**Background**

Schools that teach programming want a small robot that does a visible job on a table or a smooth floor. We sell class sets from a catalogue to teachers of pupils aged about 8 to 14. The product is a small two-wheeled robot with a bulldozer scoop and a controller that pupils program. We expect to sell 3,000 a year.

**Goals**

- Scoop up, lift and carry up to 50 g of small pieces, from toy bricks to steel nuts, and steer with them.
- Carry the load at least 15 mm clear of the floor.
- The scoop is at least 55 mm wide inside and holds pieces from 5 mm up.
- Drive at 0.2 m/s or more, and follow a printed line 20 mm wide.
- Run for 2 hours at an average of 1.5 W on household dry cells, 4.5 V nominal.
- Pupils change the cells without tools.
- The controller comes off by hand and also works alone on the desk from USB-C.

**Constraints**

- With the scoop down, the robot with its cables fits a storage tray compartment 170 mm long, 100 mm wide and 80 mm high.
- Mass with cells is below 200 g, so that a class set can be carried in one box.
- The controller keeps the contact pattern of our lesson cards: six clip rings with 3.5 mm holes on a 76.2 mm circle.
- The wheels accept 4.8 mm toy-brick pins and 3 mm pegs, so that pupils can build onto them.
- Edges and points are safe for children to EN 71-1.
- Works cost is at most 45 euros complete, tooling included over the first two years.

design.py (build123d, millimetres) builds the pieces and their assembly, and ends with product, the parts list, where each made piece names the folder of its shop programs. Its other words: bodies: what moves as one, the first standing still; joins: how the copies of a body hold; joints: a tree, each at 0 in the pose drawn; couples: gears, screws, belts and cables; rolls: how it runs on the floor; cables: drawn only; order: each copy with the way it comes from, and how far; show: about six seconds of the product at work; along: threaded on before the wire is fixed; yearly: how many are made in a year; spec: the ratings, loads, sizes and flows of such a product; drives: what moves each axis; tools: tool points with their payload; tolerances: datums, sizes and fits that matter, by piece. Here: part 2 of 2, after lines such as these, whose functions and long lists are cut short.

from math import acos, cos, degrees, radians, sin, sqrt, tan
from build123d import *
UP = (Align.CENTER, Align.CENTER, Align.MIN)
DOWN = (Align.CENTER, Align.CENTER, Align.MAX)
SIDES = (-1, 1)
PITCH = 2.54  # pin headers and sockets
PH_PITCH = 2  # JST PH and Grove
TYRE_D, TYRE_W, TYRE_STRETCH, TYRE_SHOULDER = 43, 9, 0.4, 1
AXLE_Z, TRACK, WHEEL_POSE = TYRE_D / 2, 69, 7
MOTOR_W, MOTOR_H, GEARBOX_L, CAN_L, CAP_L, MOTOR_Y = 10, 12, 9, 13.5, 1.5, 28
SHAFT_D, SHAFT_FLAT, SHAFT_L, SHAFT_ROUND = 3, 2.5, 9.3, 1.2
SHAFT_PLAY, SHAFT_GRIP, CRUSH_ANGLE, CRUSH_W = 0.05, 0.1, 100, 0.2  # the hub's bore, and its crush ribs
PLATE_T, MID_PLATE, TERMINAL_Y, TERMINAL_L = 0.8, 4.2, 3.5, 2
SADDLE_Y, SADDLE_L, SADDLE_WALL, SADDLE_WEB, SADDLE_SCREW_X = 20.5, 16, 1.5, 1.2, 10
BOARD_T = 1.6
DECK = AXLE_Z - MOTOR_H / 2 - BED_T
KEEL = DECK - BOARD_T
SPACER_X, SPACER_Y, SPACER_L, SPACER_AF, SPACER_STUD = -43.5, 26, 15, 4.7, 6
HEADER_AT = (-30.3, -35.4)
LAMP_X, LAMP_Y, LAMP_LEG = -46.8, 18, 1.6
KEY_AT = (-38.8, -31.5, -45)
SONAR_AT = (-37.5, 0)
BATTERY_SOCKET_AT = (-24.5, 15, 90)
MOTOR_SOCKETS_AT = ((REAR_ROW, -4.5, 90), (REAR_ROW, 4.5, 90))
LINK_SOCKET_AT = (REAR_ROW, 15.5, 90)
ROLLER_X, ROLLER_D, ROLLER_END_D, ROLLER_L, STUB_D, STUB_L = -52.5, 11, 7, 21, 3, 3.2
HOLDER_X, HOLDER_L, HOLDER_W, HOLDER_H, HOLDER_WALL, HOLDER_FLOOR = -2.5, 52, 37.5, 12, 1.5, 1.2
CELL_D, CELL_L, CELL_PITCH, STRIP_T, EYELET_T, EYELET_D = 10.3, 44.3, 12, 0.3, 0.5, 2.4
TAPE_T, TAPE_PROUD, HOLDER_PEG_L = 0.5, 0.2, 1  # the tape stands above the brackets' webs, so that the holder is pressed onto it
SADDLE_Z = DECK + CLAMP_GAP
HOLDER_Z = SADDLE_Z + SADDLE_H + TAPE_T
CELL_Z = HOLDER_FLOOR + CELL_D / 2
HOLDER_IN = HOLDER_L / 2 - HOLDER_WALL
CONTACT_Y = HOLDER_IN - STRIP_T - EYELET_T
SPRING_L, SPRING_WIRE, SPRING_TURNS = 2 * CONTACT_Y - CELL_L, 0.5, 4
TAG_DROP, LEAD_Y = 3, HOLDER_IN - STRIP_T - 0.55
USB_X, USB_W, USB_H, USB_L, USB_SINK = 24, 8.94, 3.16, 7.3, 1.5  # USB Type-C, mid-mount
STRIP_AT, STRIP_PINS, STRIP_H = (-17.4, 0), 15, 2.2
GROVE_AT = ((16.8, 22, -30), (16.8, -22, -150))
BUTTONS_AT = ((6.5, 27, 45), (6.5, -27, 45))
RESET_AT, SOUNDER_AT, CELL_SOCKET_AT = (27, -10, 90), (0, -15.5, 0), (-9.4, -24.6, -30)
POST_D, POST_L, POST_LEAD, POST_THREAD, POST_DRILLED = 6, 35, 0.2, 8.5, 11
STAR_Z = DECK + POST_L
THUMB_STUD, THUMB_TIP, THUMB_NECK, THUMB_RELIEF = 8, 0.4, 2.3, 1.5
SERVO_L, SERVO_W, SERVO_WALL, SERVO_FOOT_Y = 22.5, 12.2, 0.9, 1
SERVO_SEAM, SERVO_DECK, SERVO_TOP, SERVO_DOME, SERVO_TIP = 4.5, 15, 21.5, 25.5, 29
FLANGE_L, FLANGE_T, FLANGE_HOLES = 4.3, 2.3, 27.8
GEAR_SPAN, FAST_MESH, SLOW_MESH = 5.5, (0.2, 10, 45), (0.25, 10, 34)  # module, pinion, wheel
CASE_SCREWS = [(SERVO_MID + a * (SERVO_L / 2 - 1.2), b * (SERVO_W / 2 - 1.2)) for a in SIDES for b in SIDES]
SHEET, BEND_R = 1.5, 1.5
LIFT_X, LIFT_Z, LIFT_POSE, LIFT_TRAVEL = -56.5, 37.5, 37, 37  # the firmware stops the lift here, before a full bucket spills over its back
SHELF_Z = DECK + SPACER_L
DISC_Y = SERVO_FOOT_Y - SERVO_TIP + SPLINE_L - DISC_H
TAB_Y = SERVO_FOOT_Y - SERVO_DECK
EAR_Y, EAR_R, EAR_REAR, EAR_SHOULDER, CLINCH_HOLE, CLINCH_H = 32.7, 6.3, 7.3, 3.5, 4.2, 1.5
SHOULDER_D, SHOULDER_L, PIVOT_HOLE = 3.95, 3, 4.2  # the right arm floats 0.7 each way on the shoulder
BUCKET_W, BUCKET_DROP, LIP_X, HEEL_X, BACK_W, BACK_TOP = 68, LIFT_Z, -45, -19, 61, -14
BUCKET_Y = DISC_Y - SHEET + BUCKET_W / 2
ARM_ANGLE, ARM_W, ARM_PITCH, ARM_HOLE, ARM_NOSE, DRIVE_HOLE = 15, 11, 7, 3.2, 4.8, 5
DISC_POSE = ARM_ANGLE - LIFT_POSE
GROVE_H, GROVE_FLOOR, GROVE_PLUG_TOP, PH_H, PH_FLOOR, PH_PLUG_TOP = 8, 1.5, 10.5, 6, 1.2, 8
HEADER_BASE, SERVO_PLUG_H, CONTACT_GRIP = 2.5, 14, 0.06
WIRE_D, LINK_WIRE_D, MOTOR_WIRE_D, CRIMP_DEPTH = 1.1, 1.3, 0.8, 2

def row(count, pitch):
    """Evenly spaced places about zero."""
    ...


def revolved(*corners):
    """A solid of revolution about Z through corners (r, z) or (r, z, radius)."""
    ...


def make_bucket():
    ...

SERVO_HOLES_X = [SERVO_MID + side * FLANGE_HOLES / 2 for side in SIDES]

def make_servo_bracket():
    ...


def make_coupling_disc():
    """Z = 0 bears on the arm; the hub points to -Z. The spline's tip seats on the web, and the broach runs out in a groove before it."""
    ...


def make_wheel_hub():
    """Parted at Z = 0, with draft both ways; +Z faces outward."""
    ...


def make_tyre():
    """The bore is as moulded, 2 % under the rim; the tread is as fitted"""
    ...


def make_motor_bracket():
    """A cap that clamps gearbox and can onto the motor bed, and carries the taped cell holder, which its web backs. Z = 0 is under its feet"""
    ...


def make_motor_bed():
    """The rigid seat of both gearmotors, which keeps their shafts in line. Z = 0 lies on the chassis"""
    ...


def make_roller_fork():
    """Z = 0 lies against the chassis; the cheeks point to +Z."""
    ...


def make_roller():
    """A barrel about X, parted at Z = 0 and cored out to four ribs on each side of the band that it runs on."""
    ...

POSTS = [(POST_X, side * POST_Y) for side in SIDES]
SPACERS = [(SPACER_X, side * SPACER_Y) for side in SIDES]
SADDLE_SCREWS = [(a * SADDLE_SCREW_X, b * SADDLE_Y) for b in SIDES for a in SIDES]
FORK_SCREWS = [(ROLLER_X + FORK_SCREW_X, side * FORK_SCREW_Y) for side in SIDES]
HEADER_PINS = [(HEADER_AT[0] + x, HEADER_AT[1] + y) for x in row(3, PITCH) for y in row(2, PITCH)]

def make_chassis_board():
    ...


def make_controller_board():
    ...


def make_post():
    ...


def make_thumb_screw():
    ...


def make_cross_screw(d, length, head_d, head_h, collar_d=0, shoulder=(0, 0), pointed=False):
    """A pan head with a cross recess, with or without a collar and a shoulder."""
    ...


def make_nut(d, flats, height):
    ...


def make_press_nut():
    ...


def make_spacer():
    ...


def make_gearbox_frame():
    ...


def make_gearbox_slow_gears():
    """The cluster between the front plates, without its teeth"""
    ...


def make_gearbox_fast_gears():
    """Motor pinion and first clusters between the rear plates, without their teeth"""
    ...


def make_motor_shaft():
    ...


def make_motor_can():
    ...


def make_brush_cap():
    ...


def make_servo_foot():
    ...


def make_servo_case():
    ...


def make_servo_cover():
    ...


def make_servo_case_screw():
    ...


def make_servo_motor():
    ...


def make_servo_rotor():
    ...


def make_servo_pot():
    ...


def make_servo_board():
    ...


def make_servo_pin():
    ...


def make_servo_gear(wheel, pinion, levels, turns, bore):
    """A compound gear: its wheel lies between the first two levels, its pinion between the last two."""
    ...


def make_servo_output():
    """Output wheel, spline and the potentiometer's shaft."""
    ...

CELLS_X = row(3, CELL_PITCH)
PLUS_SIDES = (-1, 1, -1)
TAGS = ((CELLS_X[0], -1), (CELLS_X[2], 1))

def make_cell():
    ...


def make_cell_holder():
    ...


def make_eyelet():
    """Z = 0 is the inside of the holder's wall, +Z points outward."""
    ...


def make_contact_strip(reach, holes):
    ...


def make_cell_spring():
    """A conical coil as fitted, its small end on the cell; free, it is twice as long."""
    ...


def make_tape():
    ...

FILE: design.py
# ---------------------------------------------------------------- bought: parts on the boards, standing on Z = 0

def make_grove_socket(tails):
    """Four pins at 2.0, with tails through the board or with flat legs; legs and catch face -Y."""
    with BuildPart() as socket:
        Box(10, 5, GROVE_H, align=UP)
        Box(12, 3, GROVE_H - 1.2, align=UP)
        with Locations((0, 0, GROVE_FLOOR)):
            Box(8.8, 3.8, GROVE_H, align=UP, mode=Mode.SUBTRACT)
            with GridLocations(PH_PITCH, 0, 4, 1):
                Box(0.5, 0.5, 4, align=UP)
        with Locations((0, -2.5, GROVE_H - 2.5)):
            Box(5, 2, 2.5, align=UP, mode=Mode.SUBTRACT)
        with GridLocations(PH_PITCH, 0, 4, 1):
            if tails:
                Box(0.5, 0.5, tails, align=DOWN)
            else:
                with Locations((0, -3.5)):
                    Box(0.5, 2.2, 0.3, align=UP)
        with Locations((0, -2.7, 3.8)):
            Box(2.4, 0.4, 0.8, align=UP)
    return socket.part


def make_grove_plug():
    with BuildPart() as plug:
        with Locations((0, 0, GROVE_FLOOR)):
            Box(8.6, 3.6, GROVE_PLUG_TOP - GROVE_FLOOR, align=UP)
        with Locations((0, 0, GROVE_H + 0.1)):
            Box(9.8, 4.6, 1, align=UP)
        with BuildSketch(Plane.YZ):  # latch
            Polygon((-1.5, 7), (-3, 7), (-3, 3.7), (-2.55, 3.7), (-2.55, 3.3), (-3.2, 2.4), (-3.8, 2.4), (-3.8, GROVE_PLUG_TOP), (-1.5, GROVE_PLUG_TOP), align=None)
        extrude(amount=0.9, both=True)
        with Locations((0, -2.7, GROVE_PLUG_TOP)):
            Box(4.6, 2.4, 3, align=DOWN)
        with GridLocations(PH_PITCH, 0, 4, 1):
            Box(0.5, 0.5, 6, align=UP, mode=Mode.SUBTRACT)
            with Locations((0, 0, GROVE_PLUG_TOP)):
                Box(1.45, 1.6, 2, align=DOWN, mode=Mode.SUBTRACT)
    return plug.part


def make_ph_socket():
    """JST B2B-PH-K."""
    with BuildPart() as socket:
        with Locations((0, -0.55)):
            Box(5.9, 4.5, PH_H, align=UP)
            with Locations((0, 0, PH_FLOOR)):
                Box(4.9, 3.5, PH_H, align=UP, mode=Mode.SUBTRACT)
        with Locations((0, 1.5, PH_FLOOR)):
            Box(1.2, 1, PH_H, align=UP, mode=Mode.SUBTRACT)  # keyway
        with Locations((0, 0, -3.4)), GridLocations(PH_PITCH, 0, 2, 1):
            Box(0.5, 0.5, 8.4, align=UP)
    return socket.part


def make_ph_plug():
    """JST PHR-2."""
    with BuildPart() as plug:
        with Locations((0, -0.55, PH_FLOOR)):
            Box(4.7, 3.3, PH_PLUG_TOP - PH_FLOOR, align=UP)
        with Locations((0, -0.55, PH_PLUG_TOP)):
            Box(5.8, 4.4, 1, align=DOWN)
        with Locations((0, 1.3, PH_FLOOR)):
            Box(1, 0.6, PH_H, align=UP)
        with GridLocations(PH_PITCH, 0, 2, 1):
            Box(0.5, 0.5 - CONTACT_GRIP, 5.5, align=UP, mode=Mode.SUBTRACT)
            with Locations((0, 0, PH_PLUG_TOP)):
                Box(1.4, 1.4, 2, align=DOWN, mode=Mode.SUBTRACT)
    return plug.part


def make_side_socket():
    """JST S2B-PH-SM4, its mouth toward -Y."""
    with BuildPart() as socket:
        Box(7.9, 6.4, 5.3, align=UP)
        with Locations((0, -1, 0.9)):
            Box(4.9, 6, 3.5, align=UP, mode=Mode.SUBTRACT)
        with Locations((0, -3.2, 4)):
            Box(1.2, 5, 2, align=UP, mode=Mode.SUBTRACT)
        with Locations((0, -3.2, 1.5)), GridLocations(7.9, 0, 2, 1):
            Box(1.6, 5.6, 4, align=UP, mode=Mode.SUBTRACT)
        with GridLocations(2 * PH_PITCH, 0, 2, 1), Locations((0, 3.2, 4.3)):
            Box(0.7, 2, 1, align=UP, mode=Mode.SUBTRACT)
        with GridLocations(PH_PITCH, 0, 2, 1):
            with Locations((0, 0.5, 2.6)):
                Box(0.5, 3.4, 0.5)
            with Locations((0, 3.6, 0)):
                Box(0.5, 1.4, 0.3, align=UP)
    return socket.part


def make_socket_strip(columns, rows, height, tails):
    """A 2.54 socket along Y, with pins through the board or with flat legs."""
    with BuildPart() as strip:
        Box(columns * PITCH, rows * PITCH, height, align=UP)
        with GridLocations(PITCH, PITCH, columns, rows):
            with Locations((0, 0, 0.6)):
                Box(0.9, 0.9, height, align=UP, mode=Mode.SUBTRACT)
            if tails:
                Box(0.64, 0.4, tails, align=DOWN)
        if not tails:
            with GridLocations(0, PITCH, 1, rows):
                Box(columns * PITCH + 2, 0.6, 0.25, align=UP)
    return strip.part


def make_header_base():
    with BuildPart() as base:
        with BuildSketch() as section:
            Rectangle(PITCH, 2 * PITCH)
            chamfer(section.vertices(), 0.4)
            with GridLocations(0, PITCH, 1, 2):
                Rectangle(0.64, 0.64, mode=Mode.SUBTRACT)
        extrude(amount=HEADER_BASE)
    return base.part


def make_header_pin():
    with BuildPart() as pin:
        with Locations((0, 0, -3)):
            Box(0.64, 0.64, 3 + HEADER_BASE + 6, align=UP)
        chamfer(pin.edges().group_by(Axis.Z)[-1], 0.2)
    return pin.part


def make_servo_plug():
    with BuildPart() as plug:
        Box(3 * PITCH, 2.5, SERVO_PLUG_H, align=UP)
        with GridLocations(PITCH, 0, 3, 1):
            Box(0.64, 0.64 - CONTACT_GRIP, 7, align=UP, mode=Mode.SUBTRACT)
            with Locations((0, 0, SERVO_PLUG_H)):
                Box(1.8, 1.7, 2.5, align=DOWN, mode=Mode.SUBTRACT)
            with Locations((0, -1.25, 4.5)):  # windows over the contacts' barbs
                Box(1.6, 1, 3.5, align=UP, mode=Mode.SUBTRACT)
    return plug.part


def make_headlamp():
    """A 5 mm LED that lies on the board and looks toward -X; its legs enter the board at X = 0."""
    height = 2.9
    with BuildPart() as lamp:
        with Locations(Location((-LAMP_LEG, 0, height), (0, -90, 0))):
            add(revolved((0, 0), (height, 0), (height, 1), (2.5, 1), (2.5, 8.6, 2.45), (0, 8.6)))
        with BuildSketch(Plane.XZ):
            Polygon((-LAMP_LEG, height - 0.25), (-0.25, height - 0.25), (-0.25, -2.6), (0.25, -2.6), (0.25, height + 0.25), (-LAMP_LEG, height + 0.25), align=None)
        leg = extrude(amount=0.25, both=True, mode=Mode.PRIVATE)
        with GridLocations(0, PITCH, 1, 2):
            add(leg)
    return lamp.part


def make_button_body():
    with BuildPart() as body:
        Box(6, 6, 3.2, align=UP)
        with GridLocations(4.4, 4.4, 2, 2):
            Cylinder(0.5, 3.8, align=UP)
        with GridLocations(6.4, 4.5, 2, 2):
            Box(0.6, 0.7, 1.6, align=UP)
    return body.part


def make_button_plate():
    with BuildPart() as plate:
        with BuildSketch(Plane.XY.offset(3.2)):
            Rectangle(6, 6)
            Circle(1.8, mode=Mode.SUBTRACT)
            with GridLocations(4.4, 4.4, 2, 2):
                Circle(0.5, mode=Mode.SUBTRACT)
        extrude(amount=0.25)
    return plate.part


def make_button_cap():
    with BuildPart() as cap:
        add(revolved((0, 3.2), (1.75, 3.2), (1.7, 4.5, 0.3), (0, 4.5)))
    return cap.part


def make_small_key():
    with BuildPart() as key:
        Box(4.2, 3.2, 1.6, align=UP)
        with GridLocations(4.4, 2.15, 2, 2):
            Box(0.6, 0.5, 0.6, align=UP)
    return key.part


def make_small_key_cap():
    with BuildPart() as cap:
        with BuildSketch(Plane.XY.offset(1.6)):
            RectangleRounded(2.8, 2, 0.7)
        extrude(amount=0.8)
    return cap.part


def make_sounder():
    with BuildPart() as sounder:
        with BuildSketch() as section:
            Rectangle(8.5, 8.5)
            chamfer(section.vertices(), 1.5)
        extrude(amount=3)
        with Locations((0, 4.25, 1.6)):
            Box(2.6, 2, 0.7, align=UP, mode=Mode.SUBTRACT)  # sound port
    return sounder.part


def make_usb_socket():
    """USB Type-C, sunk into the board's bay, its mouth toward +X."""
    axis = USB_H / 2 - USB_SINK
    with BuildPart() as socket:
        with BuildSketch(Plane.YZ):
            with Locations((0, axis)):
                RectangleRounded(USB_W, USB_H, 1.3)
        extrude(amount=USB_L)
        with BuildSketch(Plane.YZ.offset(1.1)):
            with Locations((0, axis)):
                RectangleRounded(8.34, 2.56, 1.1)
                Rectangle(6.7, 0.7, mode=Mode.SUBTRACT)
        extrude(amount=USB_L, mode=Mode.SUBTRACT)
        with Locations((3.2, 0)), GridLocations(3.6, USB_W + 1.4, 2, 2):
            Box(1.2, 1.8, 0.3, align=UP)
        with Locations((-0.6, 0)):
            Box(1.6, 6.8, 0.15, align=UP)
    return socket.part


# ---------------------------------------------------------------- places

LEFT = Rot(90, 0, 0)  # a piece's Z points to the robot's left
RIGHT = Rot(0, 0, 180) * LEFT
FLIP = Rot(180, 0, 0)
LIFT = Pos(LIFT_X, 0, LIFT_Z)
SERVO = LIFT * Pos(0, SERVO_FOOT_Y, 0) * LEFT
DISC = LIFT * Pos(0, DISC_Y, 0) * LEFT * Rot(0, 0, DISC_POSE)
MOTORS = [Pos(0, side * MOTOR_Y, AXLE_Z) * turn for side, turn in zip(SIDES, (LEFT, RIGHT))]
WHEELS = [Pos(0, side * TRACK / 2, AXLE_Z) * turn * Rot(0, 0, WHEEL_POSE) for side, turn in zip(SIDES, (LEFT, RIGHT))]
HOLDER = Pos(HOLDER_X, 0, HOLDER_Z)
STAR_TOP = STAR_Z + BOARD_T


def stand(at, z):
    return Pos(at[0], at[1], z) * Rot(0, 0, at[2] if len(at) > 2 else 0)


def holder_end(x, side, y=HOLDER_IN):
    """On a cell's axis at one end of the holder, with Z pointing outward."""
    return HOLDER * Pos(x, side * y, CELL_Z) * (LEFT if side < 0 else RIGHT)


if __name__ == "__main__":
    hub, tyre, post, thumb = make_wheel_hub(), make_tyre(), make_post(), make_thumb_screw()
    saddle, tape, spacer = make_motor_bracket(), make_tape(), make_spacer()
    nut = make_nut(3, 5.5, 2.4)
    arm_screw, short_screw, long_screw = (make_cross_screw(3, length, 5.4, 2.2, collar_d=7) for length in (5, 6, 8))
    m2_screw, tapping_screw = make_cross_screw(2, 6, 3.5, 1.3), make_cross_screw(2.2, 6.5, 4.2, 1.8, pointed=True)
    pivot_screw = make_cross_screw(3, SHOULDER_L + 3, 5.4, 2.2, collar_d=7, shoulder=(SHOULDER_D, SHOULDER_L))
    frame, slow, fast = make_gearbox_frame(), make_gearbox_slow_gears(), make_gearbox_fast_gears()
    can, cap, shaft, case_screw = make_motor_can(), make_brush_cap(), make_motor_shaft(), make_servo_case_screw()
    cell, eyelet, spring = make_cell(), make_eyelet(), make_cell_spring()
    link, tag = make_contact_strip(CELL_PITCH, (0, CELL_PITCH)), make_contact_strip(TAG_DROP, (0,))
    grove, grove_plug, ph, ph_plug = make_grove_socket(0), make_grove_plug(), make_ph_socket(), make_ph_plug()
    base, pin, lamp, key, key_cap = make_header_base(), make_header_pin(), make_headlamp(), make_small_key(), make_small_key_cap()
    button, plate, button_cap = make_button_body(), make_button_plate(), make_button_cap()
    assembly = Compound(children=[
        Pos(0, 0, KEEL) * make_chassis_board(),  # Chassis board-1
        Pos(0, 0, DECK) * make_motor_bed(),  # Motor bed-1
        *[at * frame for at in MOTORS],  # Gearbox frame
        *[at * slow for at in MOTORS],  # Gearbox slow gears
        *[at * fast for at in MOTORS],  # Gearbox fast gears
        *[at * can for at in MOTORS],  # Wheel motor
        *[at * cap for at in MOTORS],  # Brush cap
        *[at * Rot(0, 0, WHEEL_POSE) * shaft for at in MOTORS],  # Motor shaft
        *[Pos(0, side * SADDLE_Y, SADDLE_Z) * saddle for side in SIDES],  # Motor bracket
        *[stand(at, KEEL) * FLIP * tapping_screw for at in SADDLE_SCREWS],  # Tapping screw
        *[stand(at, DECK) * tapping_screw for at in FORK_SCREWS],  # Tapping screw
        *[at * hub for at in WHEELS],  # Wheel hub
        *[at * tyre for at in WHEELS],  # Tyre
        Pos(ROLLER_X, 0, KEEL) * FLIP * make_roller_fork(),  # Roller fork-1
        Pos(ROLLER_X, 0, ROLLER_D / 2) * Rot(0, 0, 90) * make_roller(),  # Roller-1
        *[Pos(0, side * SADDLE_Y, HOLDER_Z - TAPE_T) * tape for side in SIDES],  # Holder tape
        HOLDER * make_cell_holder(),  # Cell holder-1
        *[holder_end(x, side) * eyelet for x in CELLS_X for side in SIDES],  # Holder eyelet
        *[holder_end(CELLS_X[1], side) * link for side in SIDES],  # Holder link
        *[holder_end(x, side) * Rot(0, 0, -90) * tag for x, side in TAGS],  # Holder tag
        *[holder_end(x, -side, CONTACT_Y - SPRING_L) * spring for x, side in zip(CELLS_X, PLUS_SIDES)],  # Holder spring
        *[holder_end(x, side, CONTACT_Y - CELL_L) * cell for x, side in zip(CELLS_X, PLUS_SIDES)],  # Cell
        *[stand(at, DECK) * ph for at in (BATTERY_SOCKET_AT, *MOTOR_SOCKETS_AT)],  # Power socket
        *[stand(at, DECK) * ph_plug for at in (BATTERY_SOCKET_AT, *MOTOR_SOCKETS_AT)],  # Power plug
        *[stand(at, DECK) * pin for at in HEADER_PINS],  # Header pin
        stand(HEADER_AT, DECK) * Pos(-PITCH, 0) * base,  # Header ground base-1
        stand(HEADER_AT, DECK) * base,  # Header supply base-1
        stand(HEADER_AT, DECK) * Pos(PITCH, 0) * base,  # Header signal base-1
        stand(HEADER_AT, DECK + HEADER_BASE) * Pos(0, PITCH / 2) * make_servo_plug(),  # Servo plug-1
        stand(SONAR_AT, DECK) * make_socket_strip(1, 4, 8.5, 3),  # Sonar socket-1
        *[stand((LAMP_X, side * LAMP_Y), DECK) * lamp for side in SIDES],  # Headlamp
        *[stand(at, z) * key for at, z in ((KEY_AT, DECK), (RESET_AT, STAR_TOP))],  # Small key
        stand(KEY_AT, DECK) * key_cap,  # Line key cap-1
        stand(RESET_AT, STAR_TOP) * key_cap,  # Reset key cap-1
        *[stand(at, DECK) * spacer for at in SPACERS],  # Spacer
        *[stand(at, KEEL) * FLIP * nut for at in SPACERS],  # Spacer nut
        Pos(LIFT_X, 0, SHELF_Z) * make_servo_bracket(),  # Servo bracket-1
        *[stand(at, SHELF_Z + SHEET) * short_screw for at in SPACERS],  # Collar screw
        LIFT * Pos(0, EAR_Y, 0) * RIGHT * make_press_nut(),  # Press nut-1
        LIFT * Pos(0, EAR_Y + CLINCH_H + SHOULDER_L, 0) * RIGHT * pivot_screw,  # Pivot screw-1
        SERVO * make_servo_foot(),  # Servo foot-1
        SERVO * make_servo_case(),  # Servo case-1
        SERVO * make_servo_cover(),  # Servo cover-1
        *[SERVO * Pos(*at) * case_screw for at in CASE_SCREWS],  # Servo tie rod
        SERVO * make_servo_board(),  # Servo board-1
        SERVO * make_servo_pot(),  # Servo potentiometer-1
        SERVO * Pos(2 * GEAR_SPAN, 0) * make_servo_motor(),  # Servo motor-1
        SERVO * Pos(2 * GEAR_SPAN, 0) * make_servo_rotor(),  # Servo pinion-1
        SERVO * Pos(GEAR_SPAN, 0) * make_servo_pin(),  # Servo gear pin-1
        SERVO * Pos(GEAR_SPAN, 0) * make_servo_gear(FAST_MESH, FAST_MESH, (15.1, 16.2, 17.7), (0, 180), 0.86),  # Servo first gear-1
        SERVO * make_servo_gear(FAST_MESH, SLOW_MESH, (16.4, 17.6, 19.9), (0, 0), 1.26),  # Servo second gear-1
        SERVO * Pos(GEAR_SPAN, 0) * make_servo_gear(SLOW_MESH, SLOW_MESH, (17.8, 19.8, 24.5), (180, 180), 0.86),  # Servo third gear-1
        SERVO * make_servo_output(),  # Servo output-1
        *[SERVO * Pos(x, 0, SERVO_DECK + FLANGE_T) * m2_screw for x in SERVO_HOLES_X],  # Servo screw
        DISC * m2_screw,  # Servo screw-3
        DISC * make_coupling_disc(),  # Coupling disc-1
        LIFT * Pos(0, BUCKET_Y, 0) * Rot(0, LIFT_POSE, 0) * make_bucket(),  # Bucket-1
        *[DISC * Pos(side * ARM_PITCH, 0, SHEET) * arm_screw for side in SIDES],  # Arm screw
        *[stand(at, DECK) * post for at in POSTS],  # Post
        *[stand(at, KEEL) * FLIP * long_screw for at in POSTS],  # Post screw
        Pos(0, 0, STAR_Z) * make_controller_board(),  # Controller board-1
        *[stand(at, STAR_TOP) * thumb for at in POSTS],  # Thumb screw
        stand(LINK_SOCKET_AT, DECK) * make_grove_socket(3),  # Link socket-1
        *[stand(at, STAR_TOP) * grove for at in GROVE_AT],  # Grove socket
        *[stand(at, z) * grove_plug for at, z in ((LINK_SOCKET_AT, DECK), (GROVE_AT[0], STAR_TOP))],  # Grove plug
        stand(CELL_SOCKET_AT, STAR_TOP) * make_side_socket(),  # Side socket-1
        stand(STRIP_AT, STAR_TOP) * make_socket_strip(2, STRIP_PINS, STRIP_H, 0),  # Socket strip-1
        stand((USB_X, 0), STAR_TOP) * make_usb_socket(),  # USB socket-1
        stand(SOUNDER_AT, STAR_TOP) * make_sounder(),  # Sounder-1
        *[stand(at, STAR_TOP) * button for at in BUTTONS_AT],  # Button
        *[stand(at, STAR_TOP) * plate for at in BUTTONS_AT],  # Button plate
        stand(BUTTONS_AT[0], STAR_TOP) * button_cap,  # Button A cap-1
        stand(BUTTONS_AT[1], STAR_TOP) * button_cap,  # Button B cap-1
    ])


# ---------------------------------------------------------------- product

def copies(name, count):
    return [f"{name}-{k + 1}" for k in range(count)]


def spot(place, x, y, z):
    return tuple((place * Pos(x, y, z)).position)


def wire(d, colour, points, start, end, root=0):
    """A wire that runs smoothly through points, from the direction start to end; it goes on straight by root at its start, and into a plug at its end."""
    legs = [Vector(b) - Vector(a) for a, b in zip(points, points[1:])]
    ways = [start, *[a.normalized() * b.length + b.normalized() * a.length for a, b in zip(legs, legs[1:])], end]
    before = [(Vector(points[0]) - Vector(start) * root, start)] if root else []
    run = [*before, *zip(points, ways), (Vector(points[-1]) + Vector(end) * CRIMP_DEPTH, end)]
    return {"d": d, "finish": f"{colour} plastic", "through": [["chassis", list(p), list(Vector(w).normalized())] for p, w in run]}


def servo_wire(k, colour):
    """The lead is wound round both posts to use up its length; k counts its cores from the middle."""
    foot = (LIFT_X - SERVO_W / 2, SERVO_FOOT_Y - 2.7, LIFT_Z)
    middle = [Vector(p) for p in (foot, (-65.7, -0.4, 37.6), (-66.9, 2.6, 37.7), (-65.8, 5.6, 37.8), (-62, 7.6, 37.8), (-54, 4.4, 37), (-40, 3, 35), (-33, -2, 35), (-30.1, -8.6, 37),
                                  (-32, -13.1, 39.1), (-35.9, -16.9, 40.8), (-37, -20.1, 41.9), (-34.9, -24.4, 42.9), (-24.8, -22.8, 43.4), (-20.5, -17, 45), (-20, -6, 46), (-20, 10, 46),
                                  (-22.5, 23, 45), (-28, 29, 41), (-33.5, 29, 35), (-37, 24, 29.5), (-37, 16, 27), (-31, 6, 28.5), (-27.5, -8, 32), (-27, -21, 35.5))]
    upright = [(b - a).cross(Vector(0, 0, 1)).cross(b - a).normalized() for a, b in zip(middle, middle[2:])]
    points = [middle[0] + (0, 0, k * WIRE_D), *[p + up * (k * WIRE_D) for p, up in zip(middle[1:], upright)]]
    fan = [(-27 + 0.8 * k, -21, 35.5 + 0.8 * k), (-29 + 1.6 * k, -29, 36.5 + 0.3 * k), (-30 + 2.2 * k, -32.9, 34.3)]
    plug = (HEADER_AT[0] + k * PITCH, HEADER_AT[1] + PITCH / 2, DECK + HEADER_BASE + SERVO_PLUG_H)
    return wire(WIRE_D, colour, [*map(tuple, points), *fan, plug], (-1, 0, 0), (0, 0, -1), root=2)


def link_wire(pin, colour, rise):
    """From the controller's right Grove socket over its rear tip and, with half a twist, down to the chassis."""
    k = row(4, 1)[pin]
    line = (((18.4, 22, 65.5), (1.6, -1.1, -0.1)), ((25, 22, 67 + rise), (1.1, -1.7, 0)), ((36.5, 22, 61.5), (0.6, -1.5, 0.3)), ((42, 25, 51.5), (0.7, -1.3, 0)),
            ((37, 23, 44), (1.1, -0.5, -0.9)), ((27.5, 18.5, 38.5), (0.3, 0.9, -1.2)), ((21.5, 16, 31), (-0.2, 1.7, -0.3)))  # middle, and step from core to core
    upper, lower = (spot(stand(at, z), k * PH_PITCH, 0, GROVE_PLUG_TOP) for at, z in ((GROVE_AT[0], STAR_TOP), (LINK_SOCKET_AT, DECK)))
    return wire(LINK_WIRE_D, colour, [upper, *[tuple(Vector(p) + Vector(step) * k) for p, step in line], lower], (0, 0, 1), (0, 0, -1), root=CRIMP_DEPTH)


def plugged(at, pin):
    """Where a wire enters a PH plug."""
    return spot(stand(at, DECK), row(2, PH_PITCH)[pin], 0, PH_PLUG_TOP)


def battery_wire(pin, colour, way):
    """From a tag, down through the holder's floor and inside the wheels to its plug"""
    x, side = TAGS[pin]
    hole = spot(HOLDER, x, side * LEAD_Y, 0)
    return wire(WIRE_D, colour, [hole, *way, plugged(BATTERY_SOCKET_AT, pin)], (0, 0, -1), (0, 0, -1), root=CELL_Z - TAG_DROP - 0.2)


def motor_wire(motor, pin, colour, way):
    """From a terminal of the brush cap to its plug"""
    terminal = (0.75, SIDES[motor] * (MOTOR_Y - GEARBOX_L - CAN_L - CAP_L - TERMINAL_L / 2), AXLE_Z + (TERMINAL_Y, -TERMINAL_Y)[pin])
    return wire(MOTOR_WIRE_D, colour, [terminal, *way, plugged(MOTOR_SOCKETS_AT[motor], pin)], (1, 0, 0), (0, 0, -1))


def made(folder, material, finish, **more):
    return {"folder": folder, "material": material, "finish": finish, **more}


def bought(name, finish, material, grams, **more):
    return {"bought": name, "finish": finish, "material": material, "grams": grams, **more}


def thread(d, pitch, start, end, male=False):
    return {"male": male, "d": d, "pitch": pitch, "from": list(start), "to": list(end)}


def shank(d, pitch, top, length):
    return [thread(d, pitch, (0, 0, top), (0, 0, -length), male=True)]


def put(names, way, travel):
    return {"put": names, "from": list(way), "travel": travel}


ABOVE, BELOW, FROM_LEFT, FROM_RIGHT = (0, 0, 1), (0, 0, -1), (0, -1, 0), (0, 1, 0)
GEARMOTOR = "N20 DC motor with 150:1 gearbox, 5 V, 133 rpm, 0.14 N m and 0.58 A at stall, suppression capacitor"
SERVO_UNIT = "micro servo 12 g, metal gears, potentiometer, 180 degrees, 4.8 V, 0.13 N m stall"
HOLDER_UNIT = "holder for 3 AAA cells, 4.5 V 1.2 Ah, with leads"
HEADER_UNIT = "pin header 2 x 3, 2.54 pitch, 3 A"
BUTTON_UNIT = "tactile switch 6 x 6, 12 V 50 mA"
KEY_UNIT = "tactile switch 4.2 x 3.2, 12 V 50 mA"
CLEAR_BLUE, CREAM, RED = "#0818e0 clear plastic", "#efe6c4 plastic", "#e02a24"
GEARMOTOR_PARTS = ("Gearbox frame", "Gearbox slow gears", "Gearbox fast gears", "Wheel motor", "Brush cap", "Motor shaft")
SERVO_GEARS = ("Servo output", "Servo third gear", "Servo second gear", "Servo first gear", "Servo pinion")
SERVO_PARTS = [f"{name}-1" for name in ("Servo foot", "Servo case", "Servo cover", "Servo board", "Servo potentiometer", "Servo motor", "Servo gear pin", *SERVO_GEARS)] + copies("Servo tie rod", 4)
HOLDER_PARTS = ["Cell holder-1", *copies("Holder eyelet", 6), *copies("Holder link", 2), *copies("Holder tag", 2), *copies("Holder spring", 3)]
HEADER_PARTS = [*copies("Header pin", 6), "Header ground base-1", "Header supply base-1", "Header signal base-1"]
GEAR_JOINTS = ("lift", "servo third gear", "servo second gear", "servo first gear", "servo pinion")
GEAR_PLACES = (0, GEAR_SPAN, 0, GEAR_SPAN, 2 * GEAR_SPAN)
GEAR_RATIOS = [-wheel / pinion for _, pinion, wheel in (SLOW_MESH, SLOW_MESH, FAST_MESH, FAST_MESH)]
ON_CHASSIS = [*copies("Power socket", 3), "Sonar socket-1", *copies("Headlamp", 2), "Link socket-1"]
ON_CONTROLLER = [*copies("Grove socket", 2), "Side socket-1", "Socket strip-1", "USB socket-1", "Sounder-1"]
LOAD_AT = spot(LIFT * Rot(0, LIFT_POSE, 0), (LIP_X + HEEL_X) / 2, BUCKET_Y, SHEET - BUCKET_DROP)

product = {
    "name": "Two-wheeled classroom robot with loader bucket",
    "yearly": 3000,
    "pieces": {
        "Chassis board": made("chassis_board", "FR4", "black plastic"),
        "Controller board": made("controller_board", "FR4", "black plastic"),
        "Bucket": made("bucket", "aluminium 5052-H32", "black anodised"),
        "Servo bracket": made("servo_bracket", "aluminium 5052-H32", "black anodised"),
        "Coupling disc": made("coupling_disc", "aluminium 6061-T6", "aluminium"),
        "Wheel hub": made("wheel_hub", "ABS", "#f2f1e6 plastic"),
        "Tyre": made("tyre", "rubber NR", "black rubber"),
        "Motor bracket": made("motor_bracket", "ABS", "black plastic"),
        "Motor bed": made("motor_bed", "ABS", "black plastic"),
        "Roller fork": made("roller_fork", "acetal (POM)", "#ecece4 plastic"),
        "Roller": made("roller", "HDPE", "#ecece4 plastic"),  # it has no swivel, and glides sideways in every turn
        "Post": made("post", "PA6", "#e9e6d6 plastic", threads=[thread(3, 0.5, (0, 0, 0), (0, 0, POST_THREAD)), thread(3, 0.5, (0, 0, POST_L), (0, 0, POST_L - POST_THREAD))]),
        "Thumb screw": made("thumb_screw", "brass C360", "nickel", threads=shank(3, 0.5, -THUMB_RELIEF, THUMB_STUD)),
        "Collar screw": bought("pan head screw with collar M3 x 6, cross recess", "nickel", "steel", 0.7, threads=shank(3, 0.5, 0, 6)),
        "Arm screw": bought("pan head screw with collar M3 x 5, cross recess, thread lock", "nickel", "steel", 0.65, threads=shank(3, 0.5, 0, 5)),
        "Post screw": bought("pan head screw with collar M3 x 8, cross recess", "nickel", "steel", 0.8, threads=shank(3, 0.5, 0, 8)),
        "Servo screw": bought("pan head screw JIS B 1111 M2 x 6, cross recess", "nickel", "steel", 0.2, threads=shank(2, 0.4, 0, 6)),
        "Pivot screw": bought("shoulder screw M3, shoulder 4 x 3, cross recess, thread lock", "nickel", "steel", 0.8, threads=shank(3, 0.5, -SHOULDER_L, SHOULDER_L + 3)),
        "Tapping screw": {"bought": "TAPPING 2.2x6.5"},
        "Spacer nut": {"bought": "ISO4032 M3"},
        "Press nut": {"bought": "CLINCH M3"},

        "Spacer": bought("hexagon spacer M3 x 15, stud 6", "brass", "brass", 2.3,
                         threads=shank(3, 0.5, 0, SPACER_STUD) + [thread(3, 0.5, (0, 0, SPACER_L), (0, 0, SPACER_L - 7))]),
        "Gearbox frame": bought(GEARMOTOR, "brass", "brass", 2.4),
        "Gearbox slow gears": bought(GEARMOTOR, "steel", "steel", 0.2),
        "Gearbox fast gears": bought(GEARMOTOR, "steel", "steel", 0.5),
        "Wheel motor": bought(GEARMOTOR, "zinc steel", "steel", 5.7),
        "Brush cap": bought(GEARMOTOR, "black plastic", "PA6", 0.3),
        "Motor shaft": bought(GEARMOTOR, "steel", "steel", 0.9),
        "Servo foot": bought(SERVO_UNIT, CLEAR_BLUE, "PC", 0.5),
        "Servo case": bought(SERVO_UNIT, CLEAR_BLUE, "PC", 1),
        "Servo cover": bought(SERVO_UNIT, CLEAR_BLUE, "PC", 1.1),
        "Servo tie rod": bought(SERVO_UNIT, "steel", "steel", 0.1),  # the four long screws of the case, without thread or recess
        "Servo board": bought(SERVO_UNIT, "green plastic", "FR4", 0.5),
        "Servo potentiometer": bought(SERVO_UNIT, "#59c26a plastic", "PA6", 0.6),
        "Servo motor": bought(SERVO_UNIT, "zinc steel", "steel", 3.2),
        "Servo gear pin": bought(SERVO_UNIT, "steel", "steel", 0.05),
        "Servo pinion": bought(SERVO_UNIT, "brass", "brass", 0.1),
        "Servo first gear": bought(SERVO_UNIT, "brass", "brass", 0.6),
        "Servo second gear": bought(SERVO_UNIT, "steel", "steel", 0.6),
        "Servo third gear": bought(SERVO_UNIT, "steel", "steel", 1),
        "Servo output": bought(SERVO_UNIT, "steel", "steel", 2.3, threads=[thread(2, 0.4, (0, 0, SERVO_TIP), (0, 0, SERVO_TIP - 5))]),
        "Cell holder": bought(HOLDER_UNIT, "black plastic", "ABS", 6),
        "Holder eyelet": bought(HOLDER_UNIT, "nickel", "brass", 0.15),
        "Holder link": bought(HOLDER_UNIT, "nickel", "steel", 0.1),
        "Holder tag": bought(HOLDER_UNIT, "nickel", "steel", 0.05),
        "Holder spring": bought(HOLDER_UNIT, "nickel", "spring steel", 0.06, flexible=True),
        "Holder tape": bought("double-sided acrylic foam tape 0.5", "dark grey plastic", "foam", 0.06),
        "Cell": {"bought": "CELL AAA", "finish": "#1a2a8c paint", "grams": 11.5},
        "Power socket": bought("JST B2B-PH-K socket, 2 A", CREAM, "PA6", 0.15),
        "Power plug": bought("JST PHR-2 plug, 2 A", "white plastic", "PA6", 0.1),
        "Link socket": bought("Grove socket, 4 pins, through-hole, 2 A", CREAM, "PA6", 0.4),
        "Grove socket": bought("Grove socket, 4 pins, surface-mount, 2 A", CREAM, "PA6", 0.4),
        "Grove plug": bought("Grove plug with latch, 4 pins, 2 A", "#f6f4e8 plastic", "PA6", 0.4),
        "Side socket": bought("JST S2B-PH-SM4 socket, 2 A", CREAM, "PA6", 0.3),
        "Socket strip": bought("low socket strip 2 x 15, 2.54 pitch", "black plastic", "PA6", 0.9),
        "Sonar socket": bought("socket strip 1 x 4, 2.54 pitch", "black plastic", "PA6", 0.4),
        "USB socket": bought("USB Type-C socket, 16 pins, mid-mount", "stainless steel", "stainless steel", 0.6),
        "Sounder": bought("magnetic sounder 8.5 x 8.5, 3 V 80 mA", "black plastic", "PA6", 0.5),
        "Header pin": bought(HEADER_UNIT, "nickel", "brass", 0.04),
        "Header ground base": bought(HEADER_UNIT, "black plastic", "PA6", 0.04),
        "Header supply base": bought(HEADER_UNIT, "#d8323a plastic", "PA6", 0.04),
        "Header signal base": bought(HEADER_UNIT, "#7dbb5a plastic", "PA6", 0.04),
        "Servo plug": bought("servo plug, 3 pins, 2.54 pitch, 3 A", "black plastic", "PA6", 0.4),
        "Headlamp": bought("red LED 5 mm, 2 V 20 mA, legs bent", "#c4121c plastic", "epoxy", 0.3),
        "Button": bought(BUTTON_UNIT, "black plastic", "PA6", 0.2),
        "Button plate": bought(BUTTON_UNIT, "stainless steel", "stainless steel", 0.05),
        "Button A cap": bought(BUTTON_UNIT, "#2f9bd0 plastic", "PA6", 0.02),
        "Button B cap": bought(BUTTON_UNIT, "#e8453c plastic", "PA6", 0.02),
        "Small key": bought(KEY_UNIT, "stainless steel", "stainless steel", 0.06),
        "Line key cap": bought(KEY_UNIT, "black plastic", "PA6", 0.01),
        "Reset key cap": bought(KEY_UNIT, "white plastic", "PA6", 0.01),
    },
    "bodies": {
        "chassis": ["Chassis board-1"],
        "left wheel": ["Wheel hub-1", "Tyre-1", "Motor shaft-1"],
        "right wheel": ["Wheel hub-2", "Tyre-2", "Motor shaft-2"],
        "roller": ["Roller-1"],
        "bucket": ["Bucket-1", "Coupling disc-1", "Servo output-1", "Servo screw-3", "Arm screw-1", "Arm screw-2"],
        **{joint: [f"{gear}-1"] for joint, gear in zip(GEAR_JOINTS[1:], SERVO_GEARS[1:])},
    },
    "joins": [
        *[[f"Wheel hub-{k}", f"Motor shaft-{k}", "press"] for k in (1, 2)],
        *[[f"Tyre-{k}", f"Wheel hub-{k}", "press"] for k in (1, 2)],  # stretched over the rim and its bead
        *[[f"Holder tape-{k}", other, "glue"] for k in (1, 2) for other in (f"Motor bracket-{k}", "Cell holder-1")],
        *[[name, "Cell holder-1", "snap"] for name in copies("Cell", 3)],
        ["Roller-1", "Roller fork-1", "snap"],
        ["Press nut-1", "Servo bracket-1", "press"],
        *[[name, "Chassis board-1", "solder"] for name in (*ON_CHASSIS, "Small key-1", *copies("Header pin", 6))],
        *[[name, "Controller board-1", "solder"] for name in (*ON_CONTROLLER, "Small key-2", *copies("Button", 2))],
        *[[f"Power plug-{k}", f"Power socket-{k}", "press"] for k in (1, 2, 3)],  # pushed in by hand and held by its sprung contacts
        ["Grove plug-1", "Link socket-1", "snap"], ["Grove plug-2", "Grove socket-1", "snap"],
        *[["Servo plug-1", f"Header pin-{k}", "press"] for k in (2, 4, 6)],  # pushed on by hand and held by its sprung contacts
    ],
    "joints": [
        *[{"name": name, "type": "hinge", "on": "chassis", "moves": name, "at": [0, side * MOTOR_Y, AXLE_Z], "axis": [0, -1, 0]}
          for name, side in zip(("left wheel", "right wheel"), SIDES)],
        {"name": "roller", "type": "hinge", "on": "chassis", "moves": "roller", "at": [ROLLER_X, 0, ROLLER_D / 2], "axis": [0, -1, 0]},
        {"name": "lift", "type": "hinge", "on": "chassis", "moves": "bucket", "at": [LIFT_X, SERVO_FOOT_Y - SERVO_DOME, LIFT_Z], "axis": [0, 1, 0],
         "range": [-LIFT_POSE, LIFT_TRAVEL - LIFT_POSE]},
        *[{"name": name, "type": "hinge", "on": "chassis", "moves": name, "at": [LIFT_X + x, TAB_Y - 2, LIFT_Z], "axis": [0, 1, 0]}
          for name, x in zip(GEAR_JOINTS[1:], GEAR_PLACES[1:])],
    ],
    "couples": [{"follows": GEAR_JOINTS[k + 1], "drive": GEAR_JOINTS[k], "ratio": ratio, "between": [f"{SERVO_GEARS[k + 1]}-1", f"{SERVO_GEARS[k]}-1"]}
                for k, ratio in enumerate(GEAR_RATIOS)],
    "drives": [  # at the 4.5 V of the cells, which is less than the motors and the servo are rated for
        {"joint": "left wheel", "by": ["Wheel motor-1", "Motor shaft-1"], "rated": 0.03, "peak": 0.12, "speed": 720},
        {"joint": "right wheel", "by": ["Wheel motor-2", "Motor shaft-2"], "rated": 0.03, "peak": 0.12, "speed": 720},
        {"joint": "lift", "by": ["Servo cover-1", "Servo output-1"], "rated": 0.04, "peak": 0.12, "speed": 560},
    ],
    "tolerances": {"Wheel hub": {"features": [  # one core pin forms the bore and its crush ribs
        {"at": [0, 0, -TYRE_W / 4], "d": d, "size": [-0.06, 0.01]} for d in (SHAFT_D + SHAFT_PLAY, SHAFT_D - SHAFT_GRIP)]}},
    "tools": [{"on": "Bucket-1", "at": list(LOAD_AT), "payload_kg": 0.05}],
    "rolls": {"along": [-1, 0, 0], "wheels": [["left wheel", "Tyre-1"], ["right wheel", "Tyre-2"], ["roller", "Roller-1"]]},
    # Rails: VBAT, 4.5 V from three AAA cells through a 2 A fuse, a polarity transistor and a load transistor that the slide switch works; 1.5 A with all drives working.
    #        +3V3 from the chassis regulator, 0.6 A at most: helper processor, sensors, and the controller (0.2 A with its RGB lamps, which a charge pump feeds) through the link cable.
    # Wheel motors, 0.3 A each, 0.5 A at stall: one DRV8837 bridge each, through the red and black pairs and their PH plugs.
    # Servo, 0.5 A, 0.7 A at stall: VBAT, ground and a 50 Hz pulse from the helper, through the brown, red and orange lead; its potentiometer is inside it.
    # Line sensors, infrared receiver, line key and lamps sit on the chassis board. The slide switch cuts all drives.
    # Link cable: I2C clock (blue), data (green), +3V3 (red), ground (black). A Schottky diode, which leaves about 3 V, keeps the controller's USB supply off the
    #        chassis rail. The bus's pull-ups and clamps hang on the controller's side of it, and the motion sensor has a bus of its own.
    "cables": [
        *[servo_wire(k, colour) for k, colour in ((-1, "#7a3a22"), (0, RED), (1, "#f59218"))],
        *[link_wire(pin, colour, rise) for pin, (colour, rise) in enumerate((("#1646b4", 0), ("#1fb864", 0.5), (RED, 0.5), ("black", 1)))],
        battery_wire(0, RED, [(-15.8, -24, 26.5), (-19.5, -23, 24), (-24, -18, 24), (-24.5, -4, 26), (-24.5, 9, 28), (-24.5, 13, 25.5)]),
        battery_wire(1, "black", [(10.8, 23.8, 27), (14.2, 22, 25.8), (14.5, 17, 25.8), (10.5, 9, 27.5), (4.5, 1.5, 27.5), (-4, 0, 27.5), (-12, 2, 27.5), (-16.5, 8, 27.5), (-19.5, 13, 27.5),
                                  (-23.3, 15.5, 26)]),
        motor_wire(0, 0, RED, [(6, -3.5, 25), (13, -5, 26), (18, -5.5, 26.3)]),
        motor_wire(0, 1, "black", [(6, -2.6, 18.5), (11.5, -2.6, 22), (15, -3, 25.3), (18.3, -3.4, 26)]),
        motor_wire(1, 0, RED, [(6, 3, 25), (13, 3.2, 26), (18, 3.5, 26.3)]),
        motor_wire(1, 1, "black", [(6, 3.3, 18.5), (11.5, 4.8, 22), (15, 5.4, 25.3), (18.3, 5.5, 26)]),
    ],
    "order": [
        {"put": ["Chassis board-1"]},
        put(ON_CHASSIS, ABOVE, 15), put(HEADER_PARTS, ABOVE, 15), put(["Small key-1", "Line key cap-1"], ABOVE, 10),
        put(["Motor bed-1"], ABOVE, 15),
        *[put([f"{name}-{k}" for name in GEARMOTOR_PARTS], ABOVE, 25) for k in (1, 2)],
        put(copies("Motor bracket", 2), ABOVE, 25), put(copies("Tapping screw", 4), BELOW, 15),
        put(["Roller fork-1"], BELOW, 20), put(["Tapping screw-5", "Tapping screw-6"], ABOVE, 15), put(["Roller-1"], BELOW, 20),
        {"group": "left wheel", "steps": [{"put": ["Wheel hub-1"]}, put(["Tyre-1"], FROM_LEFT, 15)]}, put(["@left wheel"], FROM_LEFT, 20),
        {"group": "right wheel", "steps": [{"put": ["Wheel hub-2"]}, put(["Tyre-2"], FROM_RIGHT, 15)]}, put(["@right wheel"], FROM_RIGHT, 20),
        put(["Power plug-2", "Power plug-3"], ABOVE, 20), put(copies("Holder tape", 2), ABOVE, 20), put(HOLDER_PARTS, ABOVE, 25),
        put(["Power plug-1"], ABOVE, 20), put(copies("Cell", 3), ABOVE, 20), put(["Grove plug-1"], ABOVE, 20),
        put(copies("Spacer", 2), ABOVE, 25), put(copies("Spacer nut", 2), BELOW, 15),
        {"group": "servo mount", "steps": [{"put": ["Servo bracket-1"]}, put(["Press nut-1"], FROM_RIGHT, 10), put(SERVO_PARTS, ABOVE, 20),
                                           put(["Servo screw-1", "Servo screw-2"], FROM_LEFT, 20)]},
        put(["@servo mount"], ABOVE, 30), put(["Collar screw-1", "Collar screw-2"], ABOVE, 25),
        put(["Coupling disc-1"], FROM_LEFT, 15), put(["Bucket-1"], (-1, 0, 0), 40),
        put(["Servo screw-3", "Arm screw-1", "Arm screw-2"], FROM_LEFT, 15), put(["Pivot screw-1"], FROM_RIGHT, 15),
        put(copies("Post", 2), ABOVE, 40), put(copies("Post screw", 2), BELOW, 15), put(["Servo plug-1"], ABOVE, 20),
        {"group": "controller", "steps": [{"put": ["Controller board-1"]}, put(ON_CONTROLLER, ABOVE, 12), put(["Small key-2", "Reset key cap-1"], ABOVE, 12),
                                          put(["Button-1", "Button plate-1", "Button A cap-1"], ABOVE, 12), put(["Button-2", "Button plate-2", "Button B cap-1"], ABOVE, 12)]},
        put(["@controller"], ABOVE, 20), put(copies("Thumb screw", 2), ABOVE, 20), put(["Grove plug-2"], ABOVE, 20),
    ],
    "show": [
        {"move": {"lift": -LIFT_POSE}, "seconds": 0.8},
        {"move": {"roll": 90}, "seconds": 1.3},
        {"move": {"lift": 0}, "seconds": 1.2},
        {"light": True, "seconds": 0.4},
        {"move": {"roll": 0}, "seconds": 1.3},
        {"move": {"lift": -LIFT_POSE}, "seconds": 0.9},
        {"move": {"lift": 0}, "seconds": 0.5},
    ],
    "spec": {"grams": 175, "volts": 4.5, "watts": 1.5, "run_hours": 2},
}
